**Background**

Builders of panel-processing lines need a robot that lifts furniture boards off a conveyor or stack and piles them elsewhere. They buy it complete from a supplier and fit it into their own cells. The product is an industrial palletizing robot arm with a vacuum gripper for boards. Its control cabinet is supplied separately.

**Goals**

- Payload of 160 kg at the tool flange, gripper included.
- Boards from 1,250 × 400 mm up to 2,440 × 1,220 × 18 mm (38 kg), always carried level.
- Reach of at least 2,800 mm from the swing axis to the board's centre, with stations anywhere round the robot.
- Stacks from floor level to 1,500 mm high, centred 2,000 mm from the swing axis.
- Swing at up to 140°/s; turn the board at up to 305°/s.
- Return to a taught place within ±1 mm.
- If power fails, the arm stays where it is. If air fails, the board stays held.

**Constraints**

- 400 a year. A middle-priced product: cost counts, but a stopped line costs the user more.
- No more than 2,000 kg with its gripper.
- The cell builder's floor plate takes eight M20 screws, at (±280, ±300) and (±335, ±245) mm from the swing axis.
- Tool flange to ISO 9409-1-160-6-M10, so that users can fit other grippers.
- Supply: three-phase 400 V through the cabinet, and air at 6 bar. Cabinet cables plug in at the back and must not be interchangeable.
- Indoors, in wood dust, on long shifts. Joints are greased in place.
- The maker is a machine works that lives from iron castings. It can pay for patterns and drill jigs, but not for permanent dies. Time on its large milling machine is scarce.

The designer's answer:

**What the load asks**

The payload weighs 160 × 9.81 = 1,570 N. The board never tilts, so the arm needs only four driven motions: swing, two arm motions and a turn about the vertical. Dust, long shifts and a full circle of stations make pivots and cables as important as strength.

**Getting 160 kg out to 2.8 m**

1. **Parallel links, with the arm drives at the shoulder.** A gantry would have to span 5.6 m to serve the same circle. A serial arm carries a drive at its elbow: motor and reducer weigh 89 kg and add 89 × 9.81 × 1.25 = 1,090 N m at the shoulder. I put both arm drives on one shoulder axis. The right one turns a crank, and a rear link passes its motion to the upper arm.

2. **Arms of 1,250 and 1,400 mm.** At the stretched limit the arms are 19.5° short of straight, and shoulder to wrist is 2,612 mm. With 285 mm to the shoulder and 265 mm at the wrist, reach is 3,160 mm.

3. **Two rods keep the board level.** A driven wrist pivot would add a motor, reducer and brake at the far end. Instead, two parallelograms run from turntable to elbow triangle to wrist. Their horns are angled so that no loop comes nearer than 18° to folding flat. At its shortest lever, 175 mm, the upper rod takes 1,570 × 265 / 175 = 2.4 kN from the payload.

**Carrying the arm's own weight**

4. **A counterweight on the crank.** It sits about 0.70 m behind the axis, where each 100 kg takes 690 N m off the upper arm's drive. I estimate that 3,100 N m remain at worst.

5. **A spring balancer on the lower arm.** The lower arm needs an estimated 7,200 N m, above its drive's 4,450. A dead weight giving 5,900 N m at 1 m would weigh 600 kg, too much of the 2,000 kg allowed. Two nested springs pull 44 kN at full forward lean on a lever of 135 mm, which gives the same 5,900 N m. At worst an estimated 2,300 N m is left for the drive.

**Four drives**

| Motion | Motor torque × ratio × 0.8 | Rated / peak, N m | Motor speed at top speed |
|---|---|---|---|
| Swing | 35 × 140 × 0.8 | 3,900 / 9,800 | 3,270 rpm |
| Each arm | 35 × 159 × 0.8 | 4,450 / 11,100 | 3,710 rpm |
| Tool | 8.3 × 74.7 × 0.8, limited by the reducer | 490 / 1,225 | 3,800 rpm |

6. **One 5.5 kW motor type for three axes**, and one reducer type for both arms, so users stock few spares. The motors run to 4,000 rpm. The cycloidal reducers bring their own main bearings and are rated at 4,900 N m, or 490 at the tool.

7. **A hollow swing axis.** A motor in line with the reducer would block the cables. Mine stands 305 mm off the axis and drives through spur gears of 32, 46 and 120 teeth. Without the idler its axis would stand at 190 mm, and its 180 mm body would stand in the crank's way. The gears come before the 37.34:1 reducer, so their play of 0.48 mm at a 150 mm radius shrinks to 0.24 mm at 2,800 mm.

8. **A stop that tips.** A fixed block with two buffers would take about 30° out of the circle. A pin under the turntable throws a pivoted dog onto one buffer or the other, so ±180° stays free.

**Iron for stiffness, aluminium to save weight**

9. **Sand castings for 21 pieces.** Welded boxes need no patterns, but each would be fitted, welded and straightened 400 times a year. Base, turntable, arms, crank and link are ductile iron. The counterweight is grey iron. Wrist housing, triangle and rods are aluminium A356, to save moving weight. Castings have 3 mm of stock on machined faces, and most large bores are cored. Related bores share a set-up where the shape allows, to save milling time.

10. **A bolted upper arm.** Ten M12 screws and two dowels join casing and forearm. Peak torque puts 11,100 × 1,110 / 1,400 = 8,800 N m on this joint, or about 10 kN on each of five screws 180 mm from the other row.

11. **Other pieces.** Pins are turned from 42CrMo4 bar sold quenched and tempered. Gears are case-hardened 16MnCr5. Cable brackets and hand-hole covers are laser-cut steel.

12. **Sealed tapered bearings** at elbow, wrist, link and rods, in shimmed pairs. Seal lips face outward, to keep dust out and let old grease go.

**Holding a board**

13. **A welded aluminium frame, 1,700 × 1,270 mm, with 32 cups of 70 mm.** Four nested zones start at 1,110 × 350 mm. At half vacuum the cups pull 32 × 3,848 mm² × 0.05 MPa = 6.2 kN, against 373 N for a full sheet. With cups and valves the gripper weighs about 50 kg and leaves 110 kg for the board.

**Cables through a full turn**

14. The trunk hangs loose between a clip in the base and one above the turntable. About 0.62 m of it lies along the swing axis, so it twists by 180 / 0.62 = 290°/m. All its wires, cables and hose are rated for 360°/m. At the tool, 1.9 m of cable and hose wind round a post to allow one turn each way. The three cabinet sockets differ in size or shape, so none takes another's plug.

**Bought parts**

- Servomotors with brake and encoder, reducers, bearings, seals and O-rings
- Buffers, connectors and cable clips
- Cups on sprung stems, and a four-zone ejector manifold with check valves

**Order of assembly**

1. Build the swing unit upside down: reducer and gears into the turntable, then base and guide tube. Turn it over.
2. Fit the cable stand and swing motor, then the balancer in its trunnions.
3. Hang the lower arm; fit its reducer and motor.
4. Join the upper arm on its stubs; add triangle and lower rod.
5. Pin the balancer with the lower arm upright, while a split collar under its eye keeps the piston off the barrel's floor.
6. Fit crank, counterweight, second drive and rear link.
7. Hang the finished wrist and add the upper rod.
8. Draw in the harness; close clips, plate and covers.
9. Bolt on the gripper and set the encoders with zeroing pins.

In service, fifteen nipples grease the pivots and balancer, and eight larger ones the gears and reducers. The encoder cells are changed from behind with the cabinet plugged in.

**Check against the brief**

| Target | Verdict |
|---|---|
| 160 kg payload | Met by estimate when holding: 3,100 and 2,300 N m against 4,450 rated; full-speed cycles to be tested |
| Board sizes | Met: smallest zone 1,110 × 350 mm; a full sheet overhangs the end cups by 360 mm |
| Level boards | Met by the two parallelograms: rods of 1,250 and 1,400 mm match the arms |
| Reach 2,800 mm, all round | Met: 3,160 mm, ±180° |
| Stack 0 to 1,500 mm at 2,000 mm | Met: cups reach the floor and about 1,740 mm |
| 140 and 305°/s | Met as top speeds |
| ±1 mm | To be tested |
| Power failure | Met: an arm brake holds 72 × 159 = 11,400 N m, above 7,200 even without springs |
| Air failure | Check valves hold each zone; holding time to be tested |
| 2,000 kg | Met: 1,750 kg estimated, to be weighed |
| Floor screws, tool flange, supply, plugs | Met: eight 22 mm holes at the given places; six M10 on 160 mm; 400 V and 6 bar; three unlike sockets |
| Dust and long shifts | Lives of bearings, reducers and springs to be worked out; seals to be tested in dust |
| Cost and milling time | Not costed; both to be worked out before release |

**Trade-offs and open points**

- Rated torque holds only to 1,500 rpm, or 57°/s at the arms. Faster loaded lifts draw briefly on peak torque.
- Small places in turntable, lower arm, barrel and counterweight may freeze cut off from their feeders. This stays open: the foundry must plan feeders or chills for them, and the first castings must be checked there.
- Some cable clips sit behind the right cheek and need an angled key.
- The trunk rubs lightly on its upper edge sleeve, so it is greased there. Its wear isn't settled: a twisting test must show that it lasts, or the stand's clip must move to take the trunk clear.

design.py (build123d, millimetres) builds the pieces and their assembly, and ends with product, the parts list, where each made piece names the folder of its shop programs. Its other words: bodies: what moves as one, the first standing still; joins: how the copies of a body hold; joints: a tree, each at 0 in the pose drawn; flexible: thin and springy; stops: copies that meet at the end of a range; loops: pins that close a linkage; couples: gears, screws, belts and cables; followers: pushed along until they touch; springs: their two ends; order: each copy with the way it comes from, and how far; show: about six seconds of the product at work; stands: false if it is held, hung or bolted down; mounted: what a wall, door or bench holds; pushed: stays until it is moved on; yearly: how many are made in a year; spec: the ratings, loads, sizes and flows of such a product; drives: what moves each axis; tools: tool points with their payload; unit: two parts of one bought reducer or screw; harnesses: wires and cables with their ends, holds and runs, cut to length; tolerances: datums, sizes and fits that matter, by piece. Part 1 of 5:

FILE: design.py
"""Four-axis parallel-link palletizing robot, 160 kg payload, with a vacuum frame for furniture boards."""

import math
from dataclasses import dataclass
from functools import cache

from build123d import *


X, Y, Z = Vector(1, 0, 0), Vector(0, 1, 0), Vector(0, 0, 1)
ORIGIN = Vector(0, 0, 0)


def polar(length, angle):
    return length * math.cos(math.radians(angle)), length * math.sin(math.radians(angle))


# ---- Skeleton: x forward, y to the robot's left
SHOULDER_X, SHOULDER_Z = 285, 880
LOWER_ARM, UPPER_ARM = 1250, 1400
TOOL_X, TOOL_Z = 265, -305  # flange face, from the wrist pivot
TAIL_X, TAIL_Z = polar(420, 173)  # crank pin and tail pin
REAR_HORN_X, REAR_HORN_Z = polar(330, 157)  # lower levelling loop
FRONT_HORN_X, FRONT_HORN_Z = polar(565, 42)  # upper levelling loop
LEAN, DROOP, TOOL_TURN = 44, 44, 54
SHOULDER = Vector(SHOULDER_X, 0, SHOULDER_Z)
TAIL = Vector(TAIL_X, 0, TAIL_Z)
REAR_HORN = Vector(REAR_HORN_X, 0, REAR_HORN_Z)
FRONT_HORN = Vector(FRONT_HORN_X, 0, FRONT_HORN_Z)

# ---- Shop practice
STOCK = 3  # on machined faces of castings
DRAFT = 2
LEAD_IN = 0.8
DEBURR = 0.3  # chamfer on the edges of milled faces
PRESS = 0.04
SLIP = 0.04
DOWEL_D, DOWEL_PLAY, DOWEL_POSITION = 12, 0.03, 0.03  # a dowel is pressed into one piece, and the other is reamed over size to slip onto it
TIGHT = 0.02  # bearing seats: m5 on shafts, N7 in housings; a ring that slides and a motor's spigot have as much play
GLAND, GLAND_WIDER = 1.5, 5.4  # recess for a 2 mm O-ring round a spigot: its depth, and its diameter over the spigot's
SHIM = 0.5  # nominal; picked at assembly for each bearing pair's preload
PITCH = {3: 0.5, 4: 0.7, 5: 0.8, 6: 1, 8: 1.25, 10: 1.5, 12: 1.75, 16: 2, 20: 2.5, 24: 3}
TAP_DRILL = {3: 2.5, 4: 3.3, 5: 4.2, 6: 5, 8: 6.8, 10: 8.5, 12: 10.2, 16: 14, 20: 17.5, 24: 21}
CLEAR = {3: 3.4, 4: 4.5, 5: 5.5, 6: 6.6, 8: 9, 10: 11, 12: 13.5, 16: 17.5, 20: 22}
HEAD = {3: 5.5, 4: 7, 5: 8.5, 6: 10, 8: 13, 10: 16, 12: 18, 16: 24, 20: 30}  # ISO 4762
KEY = {3: 2.5, 4: 3, 5: 4, 6: 5, 8: 6, 10: 8, 12: 10, 16: 14, 20: 17}

# ---- Base
FOOT_T, BASE_D, NECK_D, BASE_TOP, BASE_CEILING = 35, 670, 480, 170, 138
ANCHORS = [(sx * x, sy * y) for x, y in ((280, 300), (335, 245)) for sx in (1, -1) for sy in (1, -1)]
BASE_REAR, TUNNEL_W, TUNNEL_H = -400, 210, 135
BOX_REAR, BOX_FRONT, BOX_W, BOX_BOTTOM, BOX_TOP, BOX_WALL = -555, -414, 260, 6, 300, 8

# ---- Axis 1: hollow cycloidal reducer and its gear train
SWING_FLANGE_D, SWING_SPIGOT_D, SWING_CARRIER_D = 570, 490, 440
SWING_CASE_CIRCLE, SWING_CARRIER_CIRCLE, SWING_GEAR_CIRCLE = 530, 340, 170
SWING_FLANGE_T, SWING_RATIO = 35, 37.34
SWING_MODULE, SWING_GEAR_TEETH, IDLER_TEETH, SWING_PINION_TEETH = 2.5, 120, 46, 32
SWING_GEAR_Z, SWING_GEAR_FACE, SWING_BEARING_Z = 340, 30, 380
SWING_MOTOR_ANGLE, SWING_MOTOR_Z = -98, 545
IDLER = Vector(*polar(SWING_MODULE * (SWING_GEAR_TEETH + IDLER_TEETH) / 2, SWING_MOTOR_ANGLE))
SWING_MOTOR = Vector(*polar(SWING_MODULE * (SWING_GEAR_TEETH + 2 * IDLER_TEETH + SWING_PINION_TEETH) / 2, SWING_MOTOR_ANGLE))
GUIDE_D, GUIDE_BORE, GUIDE_TOP, GUIDE_SPIGOT_D, GUIDE_FLANGE_T, GUIDE_CIRCLE = 110, 101.6, 430, 112, 10, 130
GEAR_BEARING, IDLER_BEARING, PINION_BEARING = (130, 165, 18), (25, 52, 15), (55, 90, 18)  # bore, outside, width
SWING_INPUT_D, BACKLASH, PINION_BEARING_Z, SWING_SUMP_Z = 190, 0.12, 386, 166

# ---- End stops and zero holes
BUFFER_L, BUFFER_W, BUFFER_H, BUFFER_PLATE, BUFFER_SCREWS = 80, 50, 36, 6, (-26, 26)
STOP_RADIUS, STOP_PIN_D, STOP_PIN_Z, STOP_SHANK_D, STOP_SHANK = 318, 44, 240, 40, 48  # axis 1: a pin under the turntable throws a dog over onto a buffer
DOG_PIVOT, DOG_L, DOG_W, DOG_T, DOG_PIN_D, DOG_SWING = Vector(-STOP_RADIUS, 0, 165), 103, 48, 46, 20, 32
LEAN_BACK, LEAN_FORWARD, FOLDED, STRETCHED = -45, 90, 65, -70.5  # limits of the lean, and of the droop less the lean
OVERRUN = 0.3  # degrees from a limit to its buffer
ZERO_D, SWING_ZERO, ARM_ZERO, TOOL_ZERO_Z = 10, Vector(*polar(350, 123)), 218, -269  # a pin through a pair of reamed holes finds an axis's zero

# ---- Turntable
DISC_D, DISC_Z, DISC_TOP, DECK_D, DECK_Z, DECK_BOSS_Z = 730, 290, 330, 590, 405, 425
LEFT_CHEEK_D, RIGHT_CHEEK_D, CHEEK_IN, CHEEK_SEAT, LEFT_CHEEK_OUT = 414, 470, 170, 205, 272
TURNTABLE_WALL, THROAT_Z = 16, 712
COLUMN_Y = 335  # face that carries the rod bracket

# ---- Axes 2 and 3: cycloidal reducers
OUTPUT_Y, OUTPUT_D, OUTPUT_CIRCLE, OUTPUT_SCREWS = 150, 250, 205, 18
REDUCER_D, REDUCER_SPIGOT_D, REDUCER_REAR_D, REDUCER_CIRCLE, REDUCER_SCREWS = 370, 328, 300, 349, 24
REDUCER_LENGTH, REDUCER_FLANGE_T, SHOULDER_RATIO = 125, 28, 159
HUB_D, PILOT = 290, 4
MOTOR_Y, COVER_CIRCLE, COVER_SCREWS = 306, 436, 20

# ---- Servomotors: flange square, spigot, screw circle, screw, shaft, shaft length, body length, length with encoder
MAIN_MOTOR = (180, 114.3, 200, 12, 35, 70, 255, 325)
WRIST_MOTOR = (130, 110, 145, 8, 22, 50, 160, 205)
MOTOR_RINGS = {MAIN_MOTOR: 130, WRIST_MOTOR: 118}  # bores of the O-rings in their flanges

# ---- Elbow and wrist pivots: stub shafts in a fork, tapered bearings in the link between
INNER_HALF, FORK_IN, FORK_OUT = 110, 115, 165
STUB_FLANGE_D, STUB_FLANGE_T, STUB_D, STUB_CIRCLE = 144, 16, 90, 118
PIVOT_BEARING, PIVOT_SEAL = (65, 100, 23, 23, 17.5), (90, 110, 12)  # bore, outside, width, and the widths of cone and cup
PIVOT_SEAT, END_CAP_D, END_CAP_T = 13, 90, 10
STUB_SHIM = 0.61  # under the stub's flange, lapped at assembly to the pair's preload

# ---- Rear link and its forks
LINK_Y, LINK_T, LINK_EYE_D, LINK_GAP, LINK_FORK = -128, 42, 130, 37, 67
LINK_BEARING, LINK_SEAL = (50, 90, 21.75, 20, 17), (65, 80, 8)
LINK_CAP_CIRCLE, LINK_PIN_CIRCLE = 108, 86

# ---- Levelling rods, each on two overhung pins
UPPER_ROD_Y, LOWER_ROD_Y, ROD_OFFSET = 205, 365, 30
ROD_EYE_D, ROD_EYE_HALF, ROD_CAP_CIRCLE = 102, 26, 80
ROD_BEARING, ROD_SEAL, ROD_SHANK_D, ROD_SHANK = (35, 62, 18, 18, 14), (45, 55, 7), 40, 38

# ---- Upper arm
SPLICE_X, SPLICE_T, SPLICE_LOW, SPLICE_HIGH = 290, 20, 8, 188
ARM_WALL, LOWER_ARM_WALL = 10, 12
COVER_L, COVER_W, COVER_T = 180, 104, 2.28
TRIANGLE_HUB_IN, TRIANGLE_HUB_OUT = 186, 269
TRIANGLE_SEAT, TRIANGLE_SEAL_SEAT, TRIANGLE_SPREAD, CUP_RELIEF_D = 64, 79, 24, 85

# ---- Spring balancer
TRUNNION = Vector(-330, 98, 850)
BALANCER_CRANK = 140  # pin behind axis 2
BARREL_D, BARREL_BORE, BARREL_REAR, BARREL_FRONT, BARREL_FLAT = 300, 252, -234, 345, 140
BARREL_CIRCLE, BARREL_SEAT_D, BARREL_COVER_CIRCLE = 279, 258, 84
LUG_IN, LUG_OUT, LUG_D, SHELF_Z = 143, 183, 150, 675
NEEDLE_BEARING, EYE_BEARING, EYE_RACE, EYE_D, EYE_HALF = (40, 62, 22), (40, 62, 30), 40, 88, 19
PULL_ROD_D, PULL_ROD, EYE_SHANK, EYE_STUD = 50.8, 570, 86, (24, 30, 50)  # the stud's size, and its lengths in eye and rod
OUTER_SPRING, INNER_SPRING = (28, 240, 7.5, 650), (22, 170, 10.5, 595)  # wire, outside, active coils, free length: 19 kN upright, 44 kN at full reach

# ---- Axis 4: hollow cycloidal reducer under an offset motor
WRIST_DECK, WRIST_FLOOR, WRIST_SKIRT, WRIST_BARREL_D = -112, -200, -275, 258
TOOL_FLANGE_D, TOOL_CIRCLE, TOOL_PILOT_D = 200, 160, 100  # ISO 9409-1-160-6-M10
WRIST_OUTPUT_Z, WRIST_SEAT_Z, WRIST_GEAR_Z, WRIST_GEAR_FACE, WRIST_MOTOR_Z = -265, -217, -178, 20, -106
WRIST_REDUCER_D, WRIST_SPIGOT_D, WRIST_CARRIER_D, WRIST_INPUT_D = 222, 182, 146, 108
WRIST_CASE_CIRCLE, WRIST_CARRIER_CIRCLE, WRIST_GEAR_CIRCLE, WRIST_RATIO = 203, 124, 92, 32.54
WRIST_MODULE, WRIST_GEAR_TEETH, WRIST_PINION_TEETH, WRIST_MOTOR_ANGLE = 2, 78, 34, -80
WRIST_TUBE_D, WRIST_TUBE_BORE, WRIST_TUBE_SPIGOT_D, WRIST_TUBE_CIRCLE, WRIST_SEAL = 55, 47.6, 57, 80, (55, 68, 8)
WRIST_BEARING, WRIST_BEARING_Z = (70, 90, 10), -148
TOOL_AXIS = Vector(TOOL_X, 0, 0)
TOOL_MOTOR = TOOL_AXIS + Vector(*polar(WRIST_MODULE * (WRIST_GEAR_TEETH + WRIST_PINION_TEETH) / 2, WRIST_MOTOR_ANGLE))
JUNCTION, JUNCTION_SIZE = Vector(300, 132, 95), (140, 200, 90)  # middle of the box's back; wide, high, deep
JUNCTION_SCREWS = ((-35, 35), (-45, 45))

# ---- Harness clips: bundle diameters
TRUNK_D, BRANCH_D, LEAD_D = 32, 18, 15


# ================================================================ Shapes that recur

def facing(at, way):
    """The plane through a point whose z looks along way."""
    return Plane(origin=at, x_dir=X if abs(way.X) < 1e-6 else Y, z_dir=way)


def ring(at, way, circle, count, start=0.0):
    return [facing(at, way).from_local_coords((*polar(circle / 2, start + 360 * k / count), 0)) for k in range(count)]


def grid(at, way, us, vs):
    return [facing(at, way).from_local_coords((u, v, 0)) for u in us for v in vs]


def journal(bearing):
    return bearing[0] + TIGHT


def housing(bearing):
    return bearing[1] - TIGHT


def floating(bearing):
    """The seat of an outer ring that slides in, once the bearing is on its shaft."""
    return bearing[1] + TIGHT


def shifted(spots, by):
    return [spot + by for spot in spots]


def outline(corners):
    """A sketch through corners (u, v, radius)."""
    with BuildSketch() as sketch:
        Polygon(*[corner[:2] for corner in corners], align=None)
        for u, v, radius in corners:
            if radius:
                fillet(sketch.vertices().sort_by_distance((u, v, 0))[0], radius)
    return sketch.sketch


def oblong(u0, u1, v0, v1, radius):
    return [(u0, v0, radius), (u1, v0, radius), (u1, v1, radius), (u0, v1, radius)]


def station(axis, place):
    """The sketch plane across an axis: it shows y and z, x and z, or x and y."""
    return {"x": Plane.YZ.offset(place), "y": Plane.XZ.offset(-place), "z": Plane.XY.offset(place)}[axis]


def slab(axis, start, end, corners, edge=0, draft=0, faced=None):
    """An outline extruded from start to end along an axis, with draft from its middle and rounded edges.
    The end toward faced is bevelled past its stock, so that facing leaves a broken edge."""
    plane = station(axis, (start + end) / 2)
    with BuildPart() as part:
        if draft:
            extrude(plane * outline(corners), (end - start) / 2, both=True, taper=draft)
        else:
            extrude(plane.offset((start - end) / 2) * outline(corners), end - start)
        if edge:
            levels = part.edges().group_by(Axis(plane.origin, plane.z_dir))
            fillet(levels[0] + levels[-1], edge)
        if faced:
            chamfer(part.edges().group_by(Axis(ORIGIN, faced))[-1], STOCK + LEAD_IN)
    return part.part


def spun(at, way, corners):
    """A half section (radius, height, corner radius) revolved about way."""
    with BuildPart() as part:
        revolve(Plane.XZ * outline(corners), Axis.Z)
    return facing(at, way).location * part.part


def drum(at, way, d, start, end, edge=0):
    return spun(at, way, [(0, start, 0), (d / 2, start, edge), (d / 2, end, edge), (0, end, 0)])


def boss(at, way, d, start, end, edge=0):
    """A round boss that is d across at its parting, the plane through at, and has draft both ways."""
    slope = math.tan(math.radians(DRAFT))
    return spun(at, way, [(0, start, 0), (d / 2 + slope * start, start, edge), (d / 2, 0, 0), (d / 2 - slope * end, end, edge), (0, end, 0)])


def eased(rows, count):
    """Rows at even steps, on curves that pass through the given rows and never overshoot them."""
    steps = [math.hypot(b[0] - a[0], max(abs(v - u) for u, v in zip(a[1:5], b[1:5]))) for a, b in zip(rows, rows[1:])]
    rates = [[(v - u) / h for u, v in zip(a, b)] for a, b, h in zip(rows, rows[1:], steps)]
    slopes = [rates[0], *([2 * p * q / (p + q) if p * q > 0 else 0 for p, q in zip(a, b)] for a, b in zip(rates, rates[1:])), rates[-1]]
    out = []
    for i in range(count):
        s, k = i * sum(steps) / (count - 1), 0
        while k < len(steps) - 1 and s > steps[k]:
            s, k = s - steps[k], k + 1
        t, h = s / steps[k], steps[k]
        out.append([(1 + 2 * t) * (1 - t) ** 2 * a + t * (1 - t) ** 2 * h * p + t * t * (3 - 2 * t) * b + t * t * (t - 1) * h * q
                    for a, b, p, q in zip(rows[k], rows[k + 1], slopes[k], slopes[k + 1])])
    return out


def rounded_section(u0, u1, v0, v1, r0, r1):
    """A rectangle whose corners have radius r0 at u0 and r1 at u1."""
    centres = [(u1 - r1, v1 - r1, r1), (u0 + r0, v1 - r0, r0), (u0 + r0, v0 + r0, r0), (u1 - r1, v0 + r1, r1)]
    arcs = [Edge.make_three_point_arc(*(Vector(u, v) + Vector(*polar(r, 90 * k + turn)) for turn in (0, 45, 90))) for k, (u, v, r) in enumerate(centres)]
    return Wire([edge for a, b in zip(arcs, arcs[1:] + arcs[:1]) for edge in (a, Edge.make_line(a @ 1, b @ 0))])


def lofted(axis, rows, wall=0, count=16):
    """A flowing body through rows (place along the axis, u0, u1, v0, v1, r0, r1); with wall, the room inside it."""
    rows = [(s, u0 + wall, u1 - wall, v0 + wall, v1 - wall, max(r0 - wall, 6), max(r1 - wall, 6)) for s, u0, u1, v0, v1, r0, r1 in rows]
    return Solid.make_loft([station(axis, row[0]) * rounded_section(*row[1:]) for row in eased(rows, count)])


# ================================================================ Machined features; way points out of the metal

@dataclass
class Pad:
    """A faced circle, from which a round spigot may stand out."""
    at: Vector
    way: Vector
    d: float
    high: float = STOCK + 1
    spigot: float = 0

    def tools(self):
        return [spun(self.at, self.way, oblong(self.spigot / 2, self.d / 2, 0, self.high, 0))]


@dataclass
class Flat:
    """A faced rectangle."""
    at: Vector
    way: Vector
    wide: float
    long: float
    high: float = STOCK + 1

    def tools(self):
        return [facing(self.at, self.way).location * slab("z", 0, self.high, oblong(-self.wide / 2, self.wide / 2, -self.long / 2, self.long / 2, 25))]


@dataclass
class Rest:
    """A rib on which a casting lies in one set-up, and which a later one mills off. It runs from at toward along."""
    at: Vector
    way: Vector
    along: Vector
    long: float
    high: float
    wide: float = 18

    @property
    def place(self):
        return Plane(origin=self.at, x_dir=self.along, z_dir=self.way).location

    def rib(self, behind, below):
        return self.place * slab("z", -below, self.high, oblong(-behind, self.long, -self.wide / 2, self.wide / 2, 0))

    def tools(self):
        return [self.place * slab("z", 0, self.high + 1, oblong(0, self.long + 1, -self.wide / 2 - 1, self.wide / 2 + 1, 0))]


@dataclass
class Seat:
    """A stepped bore, (diameter, depth) from its mouth inward. The diameters under fits get a finishing cut and a lead-in."""
    at: Vector
    way: Vector
    steps: list
    fits: tuple = ()
    cored: bool = True

    def tools(self):
        corners, top = [(0, 0.5, 0)], 0
        for d, depth in self.steps:
            mouth = d / 2 + LEAD_IN * (d in self.fits)
            corners += [(mouth, 0.5, 0)] * (top == 0) + [(mouth, -top, 0)] * (top > 0 or d in self.fits)
            corners += [(d / 2, -top - LEAD_IN, 0)] * (d in self.fits) + [(d / 2, -depth, 0)]
            top = depth
        return [spun(self.at, self.way, corners + [(0, -top, 0)])]

    def core(self):
        return [drum(self.at, self.way, d - 2 * STOCK, STOCK - depth, STOCK + 1) for d, depth in self.steps]


@dataclass
class Holes:
    """Drilled holes, depth to the end of the full diameter; tapped, counterbored, countersunk or reamed."""
    spots: list
    way: Vector
    d: float
    depth: float
    tap: int = 0
    thread: float = 0
    counterbore: tuple = ()
    countersink: float = 0
    reamed: bool = False

    @property
    def hole(self):
        """The drill's diameter."""
        return round(self.d - (0.2 if self.d < 13 else 0.5), 1) if self.reamed else self.d

    def tools(self):
        radius = self.d / 2
        mouth = [(radius, 0.5)]
        if self.tap:
            mouth = [(self.tap / 2, 0.5), (self.tap / 2, -self.thread), (radius, -self.thread)]
        if self.counterbore:
            wide, deep = self.counterbore
            mouth = [(wide / 2, 0.5), (wide / 2, -deep), (radius, -deep)]
        if self.countersink:
            mouth = [(self.countersink / 2 + 0.5, 0.5), (radius, radius - self.countersink / 2)]
        half = [(0, 0.5), *mouth, (radius, -self.depth), (0, -self.depth - 0.3 * self.d)]
        hole = spun(ORIGIN, Z, [(r, z, 0) for r, z in half])
        return [facing(spot, self.way).location * hole for spot in self.spots]

    def places(self, above=0):
        """Where the screws stand, with their heads so far above the mouth."""
        return [facing(spot + self.way * above, self.way).location for spot in self.spots]


def tapped(spots, way, size, thread, depth=0):
    return Holes(spots, way, TAP_DRILL[size], depth or thread + 3 * PITCH[size], tap=size, thread=thread)


def passing(spots, way, size, depth, sunk=0):
    return Holes(spots, way, CLEAR[size], depth + 1, counterbore=(HEAD[size] + 2, sunk) if sunk else ())


def countersunk(spots, way, size, depth):
    return Holes(spots, way, CLEAR[size], depth + 1, countersink=2.24 * size)


def doweled(spots, way, d, depth):
    return Holes(spots, way, d, depth, reamed=True)


def machine(cuts):
    """Takes the machined features off the part that is being built."""
    for kind in (Rest, Flat, Pad, Seat, Holes):
        if tools := [tool for cut in cuts.values() if isinstance(cut, kind) for tool in cut.tools()]:
            add(tools, mode=Mode.SUBTRACT, clean=False)


def seat_cores(cuts):
    return [core for cut in cuts.values() if isinstance(cut, Seat) and cut.cored for core in cut.core()]


def core_out(cuts):
    """Cores the seats of the casting that is being built, with stock left on them."""
    for core in seat_cores(cuts):
        add(core, mode=Mode.SUBTRACT)


def rod_pin_cuts(name, at, way):
    """The face, seat and thread that take a levelling rod's pin, which its screw draws onto the seat's floor."""
    return {f"{name} face": Pad(at, way, 124),
            f"{name} seat": Seat(at, way, [(ROD_SHANK_D, ROD_SHANK)], (ROD_SHANK_D,), cored=False),
            f"{name} thread": tapped([at - way * ROD_SHANK], way, 12, 25, 28)}


def motor_seat(at, size, depth, *deeper):
    return Seat(at, Z, [(size[1], depth), *deeper], (size[1],))


def buffer_threads(*seats):
    return tapped([seat.from_local_coords((u, 0, 0)) for seat in seats for u in BUFFER_SCREWS], seats[0].z_dir, 8, 13)


def nipple_hole(at, way, depth):
    return tapped([at], way, 6, 8, depth)


def add_drill_boss(at, way):
    """A small flat boss on a sloping wall of the casting that is being built, on which a drill starts square."""
    add(drum(at, way, 16, -12, 0))


def lighten_pin_boss(seat, thick=64):
    """Dishes both faces of a rod pin's boss in the casting that is being built."""
    add(spun(seat.at, seat.way, [(0, 5, 0), (17, 5, 0), (15, -20, 3), (0, -20, 0)]), mode=Mode.SUBTRACT)
    add(spun(seat.at, seat.way, [(0, -110, 0), (36, -110, 0), (30, -thick, 6), (0, -thick, 0)]), mode=Mode.SUBTRACT)


@dataclass
class Clip:
    """A harness clip: its screw's place on the seat, the seat's normal, the way the bundle runs, and its diameter."""
    at: Vector
    way: Vector
    along: Vector
    bundle: float

    @property
    def place(self):
        return Plane(origin=self.at, x_dir=self.along, z_dir=self.way).location

    @property
    def eye(self):
        return (self.place * Pos(0, self.bundle / 2 + 11, self.bundle / 2 + 3)).position

    @property
    def middle(self):
        return (self.place * Pos(0, self.bundle / 4 + 5, 0)).position


# ================================================================ Base

EARTH, LUG_T, LOCK_WASHER_T = Vector(BASE_REAR, 52, 100), 0.8, 0.7
STOP_FOOT, STOP_FOOT_L, STOP_FOOT_W, STOP_FOOT_T = Vector(-STOP_RADIUS, 0, TUNNEL_H), 108, 288, 20
SWING_DRAIN = Vector(0, NECK_D / 2 + 1, 154)
BASE_CUTS = {
    "underside": Flat(Vector(-10, 0, 0), -Z, 830, 800),
    "ceiling": Pad(Z * BASE_CEILING, -Z, 380),
    "guide gland": Seat(Z * BASE_CEILING, -Z, [(GUIDE_SPIGOT_D + GLAND_WIDER, GLAND)], cored=False),
    "top": Pad(Z * (BASE_TOP + PILOT), Z, NECK_D + 8),
    "reducer seat": Seat(Z * (BASE_TOP + PILOT), Z, [(SWING_CARRIER_D, PILOT), (190, BASE_TOP + PILOT - SWING_SUMP_Z), (GUIDE_SPIGOT_D, 44)], (SWING_CARRIER_D, GUIDE_SPIGOT_D)),
    "guide screws": tapped(ring(Z * BASE_CEILING, -Z, GUIDE_CIRCLE, 4, 45), -Z, 6, 13),
    "sump hole": Holes([Vector(0, 86, SWING_SUMP_Z)], Z, 14, 12),
    "drain": tapped([SWING_DRAIN], Y, 16, 16, 155),
    "stop face": Flat(STOP_FOOT, Z, STOP_FOOT_L + 20, STOP_FOOT_W + 30),
    "stop screws": tapped(grid(STOP_FOOT, Z, (-34, 34), (-126, 126)), Z, 16, 30),
    "zero hole": doweled([SWING_ZERO + Z * FOOT_T], Z, ZERO_D, 18),
    "box face": Flat(Vector(BASE_REAR, 0, 70), -X, 250, 180),
    "earth thread": tapped([EARTH], -X, 6, 13),
    "carrier screws": passing(ring(Z * BASE_TOP, Z, SWING_CARRIER_CIRCLE, 18), Z, 16, BASE_TOP - BASE_CEILING),
    "anchors": Holes([Vector(x, y, FOOT_T) for x, y in ANCHORS], Z, CLEAR[20], FOOT_T + 1, counterbore=(42, 2)),
    "key holes": Holes([Vector(*polar(SWING_CASE_CIRCLE / 2 + 8, turn), FOOT_T + 20) for turn in (67.5, 112.5, -67.5, -112.5)], Z, 25, FOOT_T + 21),
    "box screws": tapped(grid(Vector(BASE_REAR, 0, 70), -X, (-88, 88), (-38, 38)), -X, 8, 16),
    "tooling holes": tapped([Vector(*polar(268, side * turn), FOOT_T + 18) for turn in (15, 45, 90, 135, 150) for side in (1, -1)], Z, 8, 27),
}


@cache
def cast_base():
    front_foot = [(110, 200, 0), (150, 298, 60), (275, 375, 60), (385, 290, 60), (375, 200, 50), (310, 120, 0)]
    rear_foot = [(-150, 100, 0), (-392, 100, 0), (-392, 372, 20), (-245, 372, 20), (-150, 280, 0)]
    with BuildPart() as base:
        add(spun(ORIGIN, Z, [(0, -STOCK, 0), (BASE_D / 2, -STOCK, 0), (BASE_D / 2 - 2, FOOT_T, 6), (308, FOOT_T, 4), (298, FOOT_T + 18, 6),
                             (NECK_D / 2 + 4, FOOT_T + 18, 14), (NECK_D / 2, BASE_TOP + PILOT + STOCK, 0), (0, BASE_TOP + PILOT + STOCK, 0)]))
        for foot in (front_foot, rear_foot):
            for side in (1, -1):
                add(slab("z", -STOCK, FOOT_T, [(x, side * y, r) for x, y, r in foot]))
        add(slab("x", BASE_REAR - STOCK, -150, [(-TUNNEL_W / 2, -STOCK, 0), (TUNNEL_W / 2, -STOCK, 0), (TUNNEL_W / 2, TUNNEL_H, 16), (-TUNNEL_W / 2, TUNNEL_H, 16)], faced=-X))
        add(Pos(STOP_FOOT) * slab("z", FOOT_T - TUNNEL_H - 5, STOCK, oblong(-STOP_FOOT_L / 2, STOP_FOOT_L / 2, -STOP_FOOT_W / 2, STOP_FOOT_W / 2, 16)))
        add(drum(ORIGIN, Z, NECK_D - 40, -40, BASE_CEILING - STOCK, 16), mode=Mode.SUBTRACT)
        add(slab("x", BASE_REAR - 10, -150, oblong(-71, 71, -30, TUNNEL_H - 18, 16)), mode=Mode.SUBTRACT)  # cable way
        add(Pos(STOP_FOOT) * slab("z", -TUNNEL_H - 20, -46, oblong(-38, 28, 16 - STOP_FOOT_W / 2, STOP_FOOT_W / 2 - 16, 16), edge=10), mode=Mode.SUBTRACT)
        add(spun(ORIGIN, Z, [(200, -20, 0), (290, -20, 0), (286, FOOT_T - 4, 12), (200, FOOT_T - 4, 0)]), mode=Mode.SUBTRACT)  # relief
        add(slab("x", BASE_REAR - STOCK, BASE_REAR + 24, oblong(EARTH.Y - 12, 80, EARTH.Z - 12, TUNNEL_H - 10, 8)))
        core_out(BASE_CUTS)
    return base.part


def make_base():
    with BuildPart() as base:
        add(cast_base())
        machine(BASE_CUTS)
    return base.part


# The dog tips over on its pin, so that axis 1 turns its full 180 degrees each way before a buffer takes the blow
DOG_HUB, DOG_SIDES = DOG_T / 2 + 1, (("front", X), ("rear", -X))
DOG_SEATS = [facing(DOG_PIVOT + Vector(0, side * (DOG_W / 2 + BUFFER_H), 67).rotate(Axis.X, -side * DOG_SWING), (-Y * side).rotate(Axis.X, -side * DOG_SWING)) for side in (1, -1)]
STOP_BRACKET_CUTS = {
    "foot": Flat(STOP_FOOT, -Z, STOP_FOOT_L + 30, STOP_FOOT_W + 30),
    **{f"{name} cheek": Flat(DOG_PIVOT + way * (DOG_HUB + 0.5), -way, 64, 56) for name, way in DOG_SIDES},
    "screws": passing(shifted(BASE_CUTS["stop screws"].spots, Z * STOP_FOOT_T), Z, 16, STOP_FOOT_T, sunk=2),
    "pin": doweled([DOG_PIVOT - X * STOP_FOOT_L / 2], -X, DOG_PIN_D, STOP_FOOT_L + 2),
    "left buffer": buffer_threads(DOG_SEATS[0]),
    "right buffer": buffer_threads(DOG_SEATS[1]),
}
STOP_DOG_CUTS = {f"{name} face": Pad(way * DOG_HUB, way, DOG_W) for name, way in DOG_SIDES} | {"eye": Holes([X * DOG_HUB], X, DOG_PIN_D + 0.5, 2 * DOG_HUB + STOCK + 1)}


@cache
def cast_stop_bracket():
    half, gap = STOP_FOOT_L / 2, DOG_HUB + 2
    with BuildPart() as bracket:
        add(Pos(STOP_FOOT) * slab("z", -STOCK, STOP_FOOT_T, oblong(-half, half, -STOP_FOOT_W / 2, STOP_FOOT_W / 2, 16)))
        add(Pos(STOP_FOOT) * slab("x", -half, half, [(-44, 10, 0), (44, 10, 0), (20, 58, 24), (-20, 58, 24)]))
        for seat, side in zip(DOG_SEATS, (1, -1)):
            foot, head = (seat.origin + Z.rotate(Axis.X, -side * DOG_SWING) * run for run in (-50, BUFFER_W / 2 + 2))
            add(slab("x", DOG_PIVOT.X - BUFFER_L / 2 - 2, DOG_PIVOT.X + BUFFER_L / 2 + 2, [(foot.Y, foot.Z, 0), (side * 110, foot.Z, 0), (side * 110, head.Z, 4), (head.Y, head.Z, 0)]))
        add(Pos(STOP_FOOT) * slab("z", -10, 70, oblong(-gap, gap, -46, 46, 3)), mode=Mode.SUBTRACT)
        for _, way in DOG_SIDES:
            add(drum(DOG_PIVOT, way, DOG_W - 8, DOG_HUB + 0.5 - STOCK, gap + 2))
    return bracket.part


def make_stop_bracket():
    with BuildPart() as bracket:
        add(cast_stop_bracket())
        machine(STOP_BRACKET_CUTS)
    return bracket.part


@cache
def cast_stop_dog():
    with BuildPart() as dog:
        add(slab("x", -DOG_T / 2, DOG_T / 2, oblong(-DOG_W / 2, DOG_W / 2, -DOG_W / 2, DOG_L + DOG_W / 2, DOG_W / 2 - 1)))
        add(drum(ORIGIN, X, DOG_W - 8, -DOG_HUB - STOCK, DOG_HUB + STOCK))
    return dog.part


def make_stop_dog():
    with BuildPart() as dog:
        add(cast_stop_dog())
        machine(STOP_DOG_CUTS)
    return dog.part


BOX_MIDDLE = Vector(BOX_REAR, 0, (BOX_BOTTOM + BOX_TOP) / 2)
PLATE_SCREWS = ((-118, 118), (-120, 0, 120))
CONNECTOR_BOX_CUTS = {
    "plate face": Flat(BOX_MIDDLE, -X, 290, 324),
    "base face": Flat(Vector(BASE_REAR, 0, 72), X, 250, 170),
    "base screws": passing(shifted(BASE_CUTS["box screws"].spots, -X * 16), -X, 8, 16, sunk=4),
    "plate screws": tapped(grid(BOX_MIDDLE, -X, *PLATE_SCREWS), -X, 6, 12),
    "bracket screws": tapped(grid(Vector(BOX_FRONT, 0, 28), -X, (-28, 28), (0,)), -X, 6, 16),
}


@cache
def cast_connector_box():
    half = BOX_W / 2
    with BuildPart() as box:
        add(slab("x", BOX_REAR - STOCK, BASE_REAR - 6, oblong(-half, half, BOX_BOTTOM, BOX_TOP, 18)))
        fillet(box.edges().group_by(Axis.X)[-1], 6)
        add(slab("x", BASE_REAR - 10, BASE_REAR + STOCK, oblong(-TUNNEL_W / 2, TUNNEL_W / 2, BOX_BOTTOM + 8, TUNNEL_H, 14)))
        add(slab("y", -100, -20, [(-530, BOX_TOP - 7, 0), (-440, BOX_TOP - 7, 0), (-446, BOX_TOP + 62, 10), (-524, BOX_TOP + 50, 10)], edge=6))
        add(slab("x", BOX_REAR + 20, BOX_FRONT, oblong(BOX_WALL - half, half - BOX_WALL, BOX_BOTTOM + BOX_WALL, BOX_TOP - BOX_WALL, 10), edge=4), mode=Mode.SUBTRACT)
        add(slab("x", BOX_REAR - 10, BOX_REAR + 30, oblong(24 - half, half - 24, BOX_BOTTOM + 14, BOX_TOP - 14, 10)), mode=Mode.SUBTRACT)
        add(slab("y", -90, -30, oblong(-516, -454, BOX_TOP - 30, BOX_TOP + 42, 8), edge=5), mode=Mode.SUBTRACT)
        add(slab("x", BASE_REAR - 30, BASE_REAR + 10, oblong(-68, 68, 36, TUNNEL_H - 20, 12)), mode=Mode.SUBTRACT)  # cable way
    return box.part


def make_connector_box():
    with BuildPart() as box:
        add(cast_connector_box())
        machine(CONNECTOR_BOX_CUTS)
    return box.part


# ================================================================ Turntable

def trunnion_cuts(way):
    """The seat of a trunnion's needle bearing, and the screws of its cap."""
    mouth = TRUNNION + way * LUG_OUT
    return {"trunnion face": Pad(mouth, way, 108),
            "trunnion seat": Seat(mouth, way, [(housing(NEEDLE_BEARING), 5 + NEEDLE_BEARING[2]), (56, LUG_OUT - LUG_IN + 5)], (housing(NEEDLE_BEARING),)),
            "trunnion cap screws": tapped(ring(mouth, way, ROD_CAP_CIRCLE, 4, 45), way, 6, 14)}


def cheek_cuts(name, way, pocket, high):
    mouth = SHOULDER + way * CHEEK_SEAT
    return {f"{name} face": Pad(mouth, way, pocket, high),
            f"{name} seat": Seat(mouth, way, [(REDUCER_SPIGOT_D, CHEEK_SEAT - CHEEK_IN + 5)], (REDUCER_SPIGOT_D,)),
            f"{name} screws": tapped(ring(mouth, way, REDUCER_CIRCLE, REDUCER_SCREWS, 7.5), way, 12, 25)}


# z, x0, x1, y0, y1, rear and front corner radius
TURNTABLE_ROWS = [(320, 40, 322, -318, 318, 14, 262), (440, 56, 335, -308, 308, 14, 230), (560, 64, 400, -285, 288, 14, 150),
                  (715, 74, 472, -246, 272, 14, 70), (885, 84, 486, -200, 264, 14, 24)]
# z, x0, x1, y0, y1, corner radii
CRADLE_ROWS = [(320, -300, -180, -82, 170, 40, 14), (420, -320, -200, -86, 200, 40, 14), (610, -470, -235, -92, 276, 24, 14), (SHELF_Z - 4, -486, -240, -92, 278, 14, 14)]
# z, then the sides and corner radii about the swing motor's axis
PEDESTAL_ROWS = [(320, -60, 60, -60, 60, 58, 58), (440, -68, 68, -68, 68, 58, 58), (510, -90, 90, -90, 90, 22, 22), (SWING_MOTOR_Z + STOCK, -92, 92, -92, 92, 14, 14)]
STAND_FOOT = Vector(160, 52, DECK_Z + 8)
DECK_CLIPS = [Clip(Vector(x, side * 135, 470), Z, Y * side, LEAD_D) for x, side in ((92, -1), (160, 1), (148, -1))]
BRACKET_FOOT = Vector(TRUNNION.X, TRUNNION.Y - (LUG_IN + LUG_OUT) / 2, SHELF_Z)
COLUMN_FACE = Vector(-15, COLUMN_Y, 730)
STOP_SEAT = Vector(STOP_RADIUS, 0, DISC_Z)
THROAT_SEATS = [Plane((439, 12 + k * (BUFFER_L + 1), 700), x_dir=Y, z_dir=Z) for k in (-1, 0, 1)]
ZERO_SPOTS = [Z * ARM_ZERO, -X * ARM_ZERO]  # from axis 2: the lower arm upright, the crank level
IDLER_TOP = IDLER + Z * (SWING_GEAR_Z + SWING_GEAR_FACE - 2)
TURNTABLE_BOSS_X, TURNTABLE_BOSS_Y, TURNTABLE_BOSS_Z = 196, 294, 440  # under the tooling hole on each sloping flank
TURNTABLE_TOOLING = ((130, 478), (TURNTABLE_BOSS_X, TURNTABLE_BOSS_Z), (225, 520), (290, 600))
WITNESS = 0.5  # what stays of a rest
SIDE_RESTS = {f"side rest {k}": Rest(Vector(x, y + WITNESS, z), Y, Z, 56, DISC_D / 2 + 2 - WITNESS - y, wide)
              for k, (x, y, z, wide) in enumerate(((70, 323, 340, 18), (-380, TRUNNION.Y + LUG_OUT + 1, 665, 18), (SHOULDER_X + 198, LEFT_CHEEK_OUT + 3, SHOULDER_Z - 29, 14)), 1)}
RIM_RESTS = {name: Rest(centre + along * (d / 2 + WITNESS), way, along, long, high) for name, centre, d, way, along, long, high in (
    ("left top rest", SHOULDER + Y * 212, LEFT_CHEEK_D, Y, Z, 30, 50),
    ("front top rest", SHOULDER - Y * (CHEEK_IN + 1), RIGHT_CHEEK_D, -Y, Z.rotate(Axis.Y, 22), 24, 32),
    ("rear top rest", SHOULDER - Y * (CHEEK_IN + 1), RIGHT_CHEEK_D, -Y, Z.rotate(Axis.Y, -22), 24, 32),
    ("disc rest", Z * (DISC_Z + 12), DISC_D, Z, X.rotate(Axis.Z, -66), 74, 19))}
TURNTABLE_CUTS = {
    **SIDE_RESTS,
    **RIM_RESTS,
    "underside": Pad(Z * DISC_Z, -Z, SWING_FLANGE_D + 14),
    "reducer seat": Seat(Z * DISC_Z, -Z, [(SWING_SPIGOT_D, 26)], (SWING_SPIGOT_D,)),
    "gear bearing face": Pad(Z * SWING_BEARING_Z, -Z, 204),
    "gear bearing seat": Seat(Z * SWING_BEARING_Z, -Z, [(floating(GEAR_BEARING), GEAR_BEARING[2]), (152, 22), (130, 36), (GUIDE_D + 6, 52)], (floating(GEAR_BEARING), 130)),
    "idler face": Pad(IDLER_TOP, -Z, 52),
    "idler shoulder": Pad(IDLER_TOP + Z * 6, -Z, 72, 10, spigot=32),
    "idler seat": Seat(IDLER_TOP, -Z, [(25, 16)], (25,), cored=False),
    "idler screw": tapped([IDLER_TOP + Z * 16], -Z, 10, 19),
    "reducer screws": tapped(ring(Z * DISC_Z, -Z, SWING_CASE_CIRCLE, 24, 7.5), -Z, 12, 24),
    "motor face": Flat(SWING_MOTOR + Z * SWING_MOTOR_Z, Z, 192, 192),
    "motor seat": motor_seat(SWING_MOTOR + Z * SWING_MOTOR_Z, MAIN_MOTOR, 27),
    "pinion bearing seat": Seat(SWING_MOTOR + Z * (PINION_BEARING_Z + 28), Z, [(floating(PINION_BEARING), 34)], (floating(PINION_BEARING),)),
    "motor screws": tapped(ring(SWING_MOTOR + Z * SWING_MOTOR_Z, Z, MAIN_MOTOR[2], 4, 45), Z, 12, 21),
    "shelf": Flat(BRACKET_FOOT, Z, 190, 70),
    "shelf screws": tapped(grid(BRACKET_FOOT, Z, (-55, 55), (0,)), Z, 16, 33),
    "shelf dowels": doweled(grid(BRACKET_FOOT, Z, (-24, 24), (0,)), Z, DOWEL_D, 49),
    "stand screws": tapped(grid(STAND_FOOT, Z, (-20, 20), (0,)), Z, 8, 14),
    **cheek_cuts("left cheek", Y, REDUCER_D + 6, STOCK + 1),
    **cheek_cuts("right cheek", -Y, RIGHT_CHEEK_D + 6, STOCK + 1),
    "cover screws": tapped(ring(SHOULDER - Y * CHEEK_SEAT, -Y, COVER_CIRCLE, COVER_SCREWS, 9), -Y, 10, 20),
    **trunnion_cuts(Y),
    "column face": Flat(COLUMN_FACE, Y, 170, 200),
    "column screws": tapped(grid(COLUMN_FACE, Y, (-42, 42), (-55, 55)), Y, 16, 28),
    "column dowels": doweled(grid(COLUMN_FACE, Y, (-42, 42), (0,)), Y, DOWEL_D, 18),
    "clip threads": tapped([clip.at for clip in DECK_CLIPS], Z, 6, 11),
    "buffers": buffer_threads(*THROAT_SEATS),
    "stop pin face": Pad(STOP_SEAT, -Z, 72),
    "stop pin seat": Seat(STOP_SEAT, -Z, [(STOP_SHANK_D, STOP_SHANK + 2)], (STOP_SHANK_D,)),
    "swing zero hole": doweled([SWING_ZERO + Z * (DISC_Z + 6)], -Z, ZERO_D, 36),
    "arm zero holes": doweled(shifted(ZERO_SPOTS, SHOULDER - Y * CHEEK_SEAT), -Y, ZERO_D, CHEEK_SEAT - CHEEK_IN + 2),
    "eyebolt hole": tapped([Vector(-130, TRUNNION.Y + 170, 815)], Z, 12, 16),
    "grease ports": tapped([Vector(-160, -130, DECK_Z), Vector(-120, 150, DECK_Z)], Z, 10, 26),
    "rim holes": tapped([Vector(*polar(342, turn), DISC_TOP) for turn in (112, 120, 200, 212, 224, 236)], Z, 8, 40),  # for the fixture
    "tooling holes, left": tapped([Vector(x, 312, z) for x, z in (*TURNTABLE_TOOLING, (-375, 740), (-285, 740))], Y, 8, 74),
    "tooling holes, right": tapped([Vector(x, -312, z) for x, z in TURNTABLE_TOOLING], -Y, 8, 74),
}

@cache
def cast_turntable(flowing=lofted, turned=spun):
    """The horn with its two cheeks, the balancer's cradle and the motor's pedestal, on a disc. A core box builds the flowing and turned bodies in layers."""
    window = [(92, 490, 22), (175, 490, 22), (270, 628, 22), (92, 660, 22)]
    lug, right_rest, top_rest = LUG_D / 2, SWING_MOTOR.Y - 94, SHOULDER_Z + RIGHT_CHEEK_D / 2 + 1
    side_wall = [(40, 470, 0), (-200, 470, 120), (TRUNNION.X - lug, 625, 40), (TRUNNION.X - lug, TRUNNION.Z + lug, lug - 1),
                 (TRUNNION.X + lug, TRUNNION.Z + lug, lug - 1), (TRUNNION.X + lug, 815, 30), (40, 815, 0)]
    cradle_room = (flowing("z", [(z, x0, -100, -50, *rest) for z, x0, _, _, *rest in CRADLE_ROWS], TURNTABLE_WALL + 4, 12)
                   - slab("x", -600, 0, oblong(TRUNNION.Y - 176, TRUNNION.Y + 176, 572, 1000, 175)) - slab("z", 300, DECK_Z + 2, oblong(-600, 0, -300, 300, 0)))
    with BuildPart() as horn:
        add(flowing("z", TURNTABLE_ROWS))
        add(flowing("z", [(z, -40, *rest) for z, _, *rest in TURNTABLE_ROWS[:4]], TURNTABLE_WALL) - slab("z", 676, 730, oblong(-100, 600, -400, 400, 0)), mode=Mode.SUBTRACT)
        add(turned(SHOULDER, Y, [(0, CHEEK_IN - 20, 0), (LEFT_CHEEK_D / 2, CHEEK_IN - 20, 12), (LEFT_CHEEK_D / 2, LEFT_CHEEK_OUT + 3, 12), (0, LEFT_CHEEK_OUT + 3, 0)]))
        add(drum(SHOULDER, -Y, RIGHT_CHEEK_D, CHEEK_IN - 20, CHEEK_SEAT + STOCK + 2))
        add(slab("y", -262, -190, [(130, 690, 0), (215, 622, 60), (330, 615, 60), (385, 660, 0), (385, 690, 0)]))  # web under the right cheek
        add(slab("y", 1 - CHEEK_SEAT, 10 - CHEEK_IN, [(420, 660, 0), (530, 752, 10), (526, 776, 10), (470, 800, 0), (420, 800, 0)]))  # ledge in front of it
        add(slab("x", -50, 600, oblong(-CHEEK_IN, CHEEK_IN, THROAT_Z, 1300, 30)), mode=Mode.SUBTRACT)
        add(slab("y", -CHEEK_IN, CHEEK_IN, [(0, 600, 0), (360, 600, 40), (425, 690, 20), (425, 800, 0), (0, 800, 0)]), mode=Mode.SUBTRACT)
        openings = [
            drum(SHOULDER, Y, REDUCER_D + 10, CHEEK_SEAT + STOCK, 400),
            drum(SHOULDER, -Y, RIGHT_CHEEK_D + 13, CHEEK_SEAT + STOCK, 400),
            slab("y", -400, 400, window),
        ]
        add(openings, mode=Mode.SUBTRACT)
        add(slab("y", CHEEK_SEAT - 3, 252, [(92, 660, 0), (92, 778, 10), (210, 660, 0)]), mode=Mode.SUBTRACT)  # cores out the left cheek's root
        for way in (Y, -Y):
            add_drill_boss(Vector(TURNTABLE_BOSS_X, 0, TURNTABLE_BOSS_Z) + way * TURNTABLE_BOSS_Y, way)
        throat = THROAT_SEATS[1].origin
        add(Pos(throat) * slab("y", -126, 126, [(-27, 6, 0), (-27, -26, 6), (-8, -56, 0), (4, -30, 0), (4, 6, 0)]))
        add(Pos(throat) * slab("x", -40, 60, oblong(-128, 128, 0, 40, 6)), mode=Mode.SUBTRACT)
    with BuildPart() as table:
        add(turned(ORIGIN, Z, [(0, DISC_Z - STOCK, 0), (SWING_FLANGE_D / 2 + 2, DISC_Z - STOCK, 0), (SWING_FLANGE_D / 2 + 4, DISC_Z + 6, 0), (DISC_D / 2, DISC_Z + 6, 6),
                               (DISC_D / 2, DISC_TOP, 8), (DECK_D / 2 + 4, DISC_TOP, 12), (DECK_D / 2 - 14, DECK_Z, 24), (112, DECK_Z, 8), (102, DECK_BOSS_Z, 6), (0, DECK_BOSS_Z, 0)]))
        add(slab("y", TRUNNION.Y + 156, TRUNNION.Y + LUG_OUT + 1, side_wall, edge=8))
        add(drum(TRUNNION, Y, 104, LUG_IN, LUG_OUT + STOCK))
        add(drum(Vector(-180, TRUNNION.Y + LUG_OUT, 700), Y, 70, -4, 5, 2))  # round pad on the side wall
        add(drum(STOP_SEAT, Z, 64, -STOCK, STOP_SHANK + 16, 2))
        add(slab("z", SHELF_Z - 46, SHELF_Z + STOCK, oblong(TRUNNION.X - 78, TRUNNION.X + 78, BRACKET_FOOT.Y - 22, BRACKET_FOOT.Y + 20, 6)))
        add(slab("x", -88, 100, [(256, 320, 0), (322, 320, 0), (328, 830, 16), (256, 830, 16)], edge=14) - slab("y", 290, 400, oblong(-50, 40, 370, 610, 22), edge=12))
        add(slab("y", 300, COLUMN_Y + STOCK, oblong(COLUMN_FACE.X - 66, COLUMN_FACE.X + 66, COLUMN_FACE.Z - 80, COLUMN_FACE.Z + 80, 16)))
        add(drum(IDLER, Z, 160, DISC_TOP - 10, DECK_Z + 22, 16))
        add(slab("z", DECK_Z - 10, STAND_FOOT.Z, oblong(STAND_FOOT.X - 36, STAND_FOOT.X + 36, STAND_FOOT.Y - 20, STAND_FOOT.Y + 20, 10)))
        for clip in DECK_CLIPS:
            add(drum(clip.middle, -Z, 44, 0, clip.at.Z - DECK_Z + 5))
        add(slab("z", DISC_TOP - 10, 385, [(*polar(r, turn), 12) for r, turn in ((250, 198), (330, 203), (330, 234), (250, 238))], edge=8))  # block on the rim
        add(slab("y", right_rest, right_rest + 12, oblong(SWING_MOTOR.X - 66, SWING_MOTOR.X + 66, SWING_MOTOR_Z - 28, SWING_MOTOR_Z - 6, 3)))  # a low rest that stays
        add(horn.part)
        add(flowing("z", CRADLE_ROWS, count=12)
            - slab("x", -600, -100, oblong(TRUNNION.Y - 158, TRUNNION.Y + 158, 590, 1000, 157))
            - slab("y", -130, -50, [(-270, 450, 12), (-270, 645, 12), (-440, 645, 12), (-435, 610, 12), (-315, 450, 12)], edge=8)
            - cradle_room)
        pockets = [
            slab("y", 230, 294, oblong(-70, 52, 636, 806, 24), edge=12),
            slab("y", 245, 267, [(-100, 500, 24), (-100, 790, 24), (-250, 790, 24), (-215, 660, 24), (-195, 500, 24)], edge=6),
        ]
        add(pockets, mode=Mode.SUBTRACT)
        add(Pos(SWING_MOTOR) * flowing("z", PEDESTAL_ROWS, count=10))
        add([rest.rib(-2, 10) for rest in SIDE_RESTS.values()]
            + [rest.rib(8, -1) & slab("x", -600, 600, oblong(right_rest, 400, 0, top_rest, 0)) for rest in RIM_RESTS.values()])
        gear_rooms = [
            spun(ORIGIN, Z, [(0, 250, 0), (236, 250, 0), (236, 329, 0), (269, 329, 0), (275, 335, 0), (268, 376, 0), (258, 384, 0), (100, 384, 0),
                             (98, SWING_BEARING_Z - STOCK, 0), (0, SWING_BEARING_Z - STOCK, 0)]),  # gear room
            spun(IDLER, Z, [(0, 280, 0), (36.5, 280, 0), (36.5, 333, 0), (63, 333, 0), (66, 336, 0), (66, 379, 0), (63, 382, 0), (0, 382, 0)]),
            drum(SWING_MOTOR, Z, 96, 331, PINION_BEARING_Z - 1, 5),
            spun(SWING_MOTOR, Z, [(0, 394, 0), (37, 394, 0), (49, 415, 0), (49, 449, 0), (72, 495, 0), (72, 516, 0), (66, 522, 0), (0, 522, 0)]),  # its cone leads the bearing in
        ]
        add(gear_rooms, mode=Mode.SUBTRACT)
        add(drum(IDLER_TOP, Z, 46, -STOCK, 20))
        add(seat_cores(TURNTABLE_CUTS), mode=Mode.SUBTRACT)
    return table.part


def make_turntable():
    with BuildPart() as table:
        add(cast_turntable())
        machine(TURNTABLE_CUTS)
    return table.part


# The motor flanges stand on z = 0 at the cheek's face
MOTOR_FACE = MOTOR_Y - CHEEK_SEAT
FLANGE_ROOM = OUTPUT_Y + REDUCER_LENGTH + 3 - CHEEK_SEAT


def motor_flange_cuts():
    """The motor's bore is finished from below, in the set-up that cuts the reducer's seat."""
    return {"motor face": Pad(Z * MOTOR_FACE, Z, 300),
            "motor bore": Seat(Z * (FLANGE_ROOM - 1), -Z, [(MAIN_MOTOR[1], MOTOR_FACE - FLANGE_ROOM + 8)], (MAIN_MOTOR[1],)),
            "motor lead-in": Seat(Z * MOTOR_FACE, Z, [(MAIN_MOTOR[1], 2)], (MAIN_MOTOR[1],), cored=False),
            "motor screws": tapped(ring(Z * MOTOR_FACE, Z, MAIN_MOTOR[2], 4, 45), Z, 12, 19.7, 22.4),
            "grease ports": tapped(ring(Z * MOTOR_FACE, Z, 260, 2, 98), Z, 10, 14, 32)}


LOWER_MOTOR_FLANGE_CUTS = {
    "reducer face": Pad(Z * REDUCER_FLANGE_T, -Z, REDUCER_D + 8),
    "reducer seat": Seat(Z * REDUCER_FLANGE_T, -Z, [(REDUCER_REAR_D, 32)], (REDUCER_REAR_D,)),
    **motor_flange_cuts(),
    "reducer screws": passing(ring(Z * (REDUCER_FLANGE_T + 22), Z, REDUCER_CIRCLE, REDUCER_SCREWS, 7.5), Z, 12, 22, sunk=2),
}


@cache
def cast_lower_motor_flange():
    low, rim = REDUCER_FLANGE_T - STOCK, REDUCER_FLANGE_T + 22
    with BuildPart() as flange:
        revolve(Plane.XZ * outline([(0, FLANGE_ROOM, 0), (142, FLANGE_ROOM, 6), (144, low, 0), (REDUCER_D / 2 + 2, low, 0), (REDUCER_D / 2 + 1, rim, 0),
                                    (164, rim, 0), (161, MOTOR_FACE - 3, 8), (148, MOTOR_FACE - 3, 0), (146, MOTOR_FACE + STOCK, 0), (0, MOTOR_FACE + STOCK, 0)]), Axis.Z)
        core_out(LOWER_MOTOR_FLANGE_CUTS)
    return flange.part


def make_lower_motor_flange():
    with BuildPart() as flange:
        add(cast_lower_motor_flange())
        machine(LOWER_MOTOR_FLANGE_CUTS)
    return flange.part


# The lower arm's side boss meets a buffer on this flange's lug when it leans back, and one on the crank when the arms fold
SIDE_BOSS, SIDE_BOSS_D = Vector(56, 0, 300), 104
AT_LUG = Rot(0, 0, SIDE_BOSS.get_angle(X) - LEAN_BACK + OVERRUN) * Pos(SIDE_BOSS.length, SIDE_BOSS_D / 2 + BUFFER_H, BUFFER_W / 2 + 2)
LUG_SEAT = Plane(AT_LUG * Rot(90, 0, 0))
UPPER_MOTOR_FLANGE_CUTS = {
    "cheek face": Pad(ORIGIN, -Z, RIGHT_CHEEK_D + 8),
    "reducer seat": Seat(ORIGIN, -Z, [(REDUCER_D + 2, 43), (REDUCER_REAR_D, REDUCER_FLANGE_T + 37)], (REDUCER_REAR_D,)),
    **motor_flange_cuts(),
    "cheek screws": passing(ring(Z * 38, Z, COVER_CIRCLE, COVER_SCREWS, 9), Z, 10, 38, sunk=15),
    "zero holes": Holes([Vector(spot.X, spot.Z, 38) for spot in ZERO_SPOTS], Z, ZERO_D + 1, 39),
    "buffer": buffer_threads(LUG_SEAT),
}


@cache
def cast_upper_motor_flange():
    with BuildPart() as flange:
        revolve(Plane.XZ * outline([(0, FLANGE_ROOM, 0), (170, FLANGE_ROOM, 6), (170, 60, 6), (144, 60, 0), (144, -STOCK, 0), (RIGHT_CHEEK_D / 2, -STOCK, 0), (RIGHT_CHEEK_D / 2 - 1, 38, 5), (204, 38, 4),
                                    (200, 66, 8), (188, 72, 6), (184, MOTOR_FACE + 10, 6), (168, MOTOR_FACE + 10, 6), (162, MOTOR_FACE - 2, 4),
                                    (149, MOTOR_FACE - 2, 0), (147, MOTOR_FACE + STOCK, 0), (0, MOTOR_FACE + STOCK, 0)]), Axis.Z)
        add(AT_LUG * slab("z", -BUFFER_W / 2, 9, [(-120, 0, 0), (0, 0, 0), (0, 36, 0), (-160, 100, 0), (-180, 70, 0)]))
        add(AT_LUG * slab("z", -BUFFER_W / 2, BUFFER_W / 2, [(-60, 0, 0), (BUFFER_L / 2 + 1, 0, 0), (BUFFER_L / 2 + 1, 22, 8), (-80, 70, 8)]))
        for turn in (84, 100):
            add(drum(Z * 17, Vector(*polar(1, turn)), 22, RIGHT_CHEEK_D / 2 - 6, RIGHT_CHEEK_D / 2 + 13, 3))  # bosses on the rim
        core_out(UPPER_MOTOR_FLANGE_CUTS)
    return flange.part


def make_upper_motor_flange():
    with BuildPart() as flange:
        add(cast_upper_motor_flange())
        machine(UPPER_MOTOR_FLANGE_CUTS)
    return flange.part


ROD_FOOT = SHOULDER + REAR_HORN + Y * (LOWER_ROD_Y + ROD_OFFSET)
ROD_BRACKET_CUTS = {
    "foot": Flat(COLUMN_FACE, -Y, 170, 200),
    **rod_pin_cuts("pin", ROD_FOOT, -Y),
    "screws": passing(shifted(TURNTABLE_CUTS["column screws"].spots, Y * 62), Y, 16, 62, sunk=36),
    "dowels": doweled(TURNTABLE_CUTS["column dowels"].spots, -Y, DOWEL_D + DOWEL_PLAY, 18),
}


@cache
def cast_rod_bracket():
    rows = [(645, -82, 52, 340, 376, 10, 10), (790, -84, 54, 340, 392, 10, 10), (920, -76, 36, 398, 446, 12, 12), (1010, -66, 24, 401, 448, 12, 12)]
    with BuildPart() as bracket:
        add(lofted("z", rows, count=12))
        add(slab("y", COLUMN_Y - STOCK, 350, oblong(COLUMN_FACE.X - 58, COLUMN_FACE.X + 58, COLUMN_FACE.Z - 76, COLUMN_FACE.Z + 72, 12)))
        add(drum(ROD_FOOT, Y, 104, -STOCK, 72, 8))
    return bracket.part


def make_rod_bracket():
    with BuildPart() as bracket:
        add(cast_rod_bracket())
        machine(ROD_BRACKET_CUTS)
    return bracket.part


TRUNNION_BRACKET_CUTS = {
    "foot": Flat(BRACKET_FOOT, -Z, 190, 70),
    **trunnion_cuts(-Y),
    "screws": passing(shifted(TURNTABLE_CUTS["shelf screws"].spots, Z * 238), Z, 16, 238, sunk=27),
    "dowels": doweled(TURNTABLE_CUTS["shelf dowels"].spots, -Z, DOWEL_D + DOWEL_PLAY, 18),
}


@cache
def cast_trunnion_bracket():
    lug = LUG_D / 2
    with BuildPart() as bracket:
        add(slab("y", TRUNNION.Y - LUG_OUT + 2, TRUNNION.Y - LUG_IN, [(TRUNNION.X - lug, SHELF_Z - 20, 0), (TRUNNION.X + lug, SHELF_Z - 20, 0),
                                                                      (TRUNNION.X + lug, TRUNNION.Z + lug, lug - 1), (TRUNNION.X - lug, TRUNNION.Z + lug, lug - 1)], edge=5))
        split(bisect_by=Plane.XY.offset(SHELF_Z - STOCK))
        add(drum(TRUNNION, -Y, 104, LUG_IN + 10, LUG_OUT + STOCK))
        core_out(TRUNNION_BRACKET_CUTS)
    return bracket.part


def make_trunnion_bracket():
    with BuildPart() as bracket:
        add(cast_trunnion_bracket())
        machine(TRUNNION_BRACKET_CUTS)
    return bracket.part


# ================================================================ Lower arm: origin on axis 2, z toward the elbow

SIDES = (("left", Y), ("right", -Y))


def fork_cuts(centre):
    """Both lugs of a fork that takes two stub shafts."""
    cuts = {}
    for side, way in SIDES:
        mouth = centre + way * FORK_OUT
        cuts[f"{side} lug face"] = Pad(mouth, way, STUB_FLANGE_D + 12)
        cuts[f"{side} lug bore"] = Seat(mouth, way, [(STUB_D, FORK_OUT - FORK_IN + 5)], (STUB_D,))
        cuts[f"{side} stub screws"] = tapped(ring(mouth, way, STUB_CIRCLE, 6), way, 10, 23)
    return cuts


def pivot_cuts(centre, high):
    """Both bearing seats of the link that turns in such a fork."""
    cuts = {}
    for side, way in SIDES:
        mouth = centre + way * INNER_HALF
        cuts[f"{side} pivot face"] = Pad(mouth, way, 176, high)
        cuts[f"{side} pivot seat"] = Seat(mouth, way, [PIVOT_SEAL[1:], (housing(PIVOT_BEARING), PIVOT_SEAT + PIVOT_BEARING[2]), (END_CAP_D, 72)],
                                          (PIVOT_SEAL[1], housing(PIVOT_BEARING), END_CAP_D))
    return cuts


def cover_frame(at, way, along):
    return Plane(origin=at, x_dir=along, z_dir=way)


def cover_spots(frame):
    return [frame.from_local_coords((u * (COVER_L / 2 - 11), v * (COVER_W / 2 - 11), 0)) for u in (-1, 1) for v in (-1, 1)]


def cover_cuts(name, frame):
    sizes = (COVER_L + 26, COVER_W + 26) if abs(frame.x_dir.X) > 0.5 else (COVER_W + 26, COVER_L + 26)
    return {f"{name} face": Flat(frame.origin, frame.z_dir, *sizes), f"{name} screws": tapped(cover_spots(frame), frame.z_dir, 6, 12)}


def add_window(frame, deep):
    """A hand hole with a raised rim, in the casting that is being built."""
    add(frame.location * slab("z", -deep, STOCK, oblong(-COVER_L / 2, COVER_L / 2, -COVER_W / 2, COVER_W / 2, 12), faced=Z))
    add(frame.location * slab("z", -deep - 8, 10, oblong(20 - COVER_L / 2, COVER_L / 2 - 20, 12 - COVER_W / 2, COVER_W / 2 - 12, 20)), mode=Mode.SUBTRACT)


# z, x0, x1, y0, y1, rear and front corner radius
LOWER_ARM_ROWS = [(-150, -90, 146, -102, 128, 14, 14), (40, -90, 146, -102, 128, 16, 16), (220, -76, 140, -104, 124, 24, 24), (480, -52, 134, -126, 118, 28, 28),
                  (780, -50, 134, -132, 124, 28, 28), (1060, -52, 138, -158, 158, 22, 22), (1200, -78, 138, -162, 162, 12, 12), (1340, -84, 138, -162, 162, 12, 12)]
ELBOW = Z * LOWER_ARM
BALANCER_PIN = Vector(-BALANCER_CRANK, 38, 0)
BACK_SEAT = facing(Vector(-73, -90, 975), (-X).rotate(Axis.Y, 16))  # the upper arm's tail meets its buffer when the arms stretch
LOWER_ARM_COVER = cover_frame(Vector(-64, -4, 470), -X, Z)
LOWER_ARM_CLIPS = [Clip(Vector(70, -24, 440), -X, Z, BRANCH_D), Clip(Vector(-18, 20, 1010), X, Z, BRANCH_D)]
LOWER_ARM_TOOLING = ((-40, 190), (110, 190), (-12, 700), (96, 700), (-32, 1135), (105, 1110))
LOWER_ARM_EARTH = Vector(70, -30, 520)
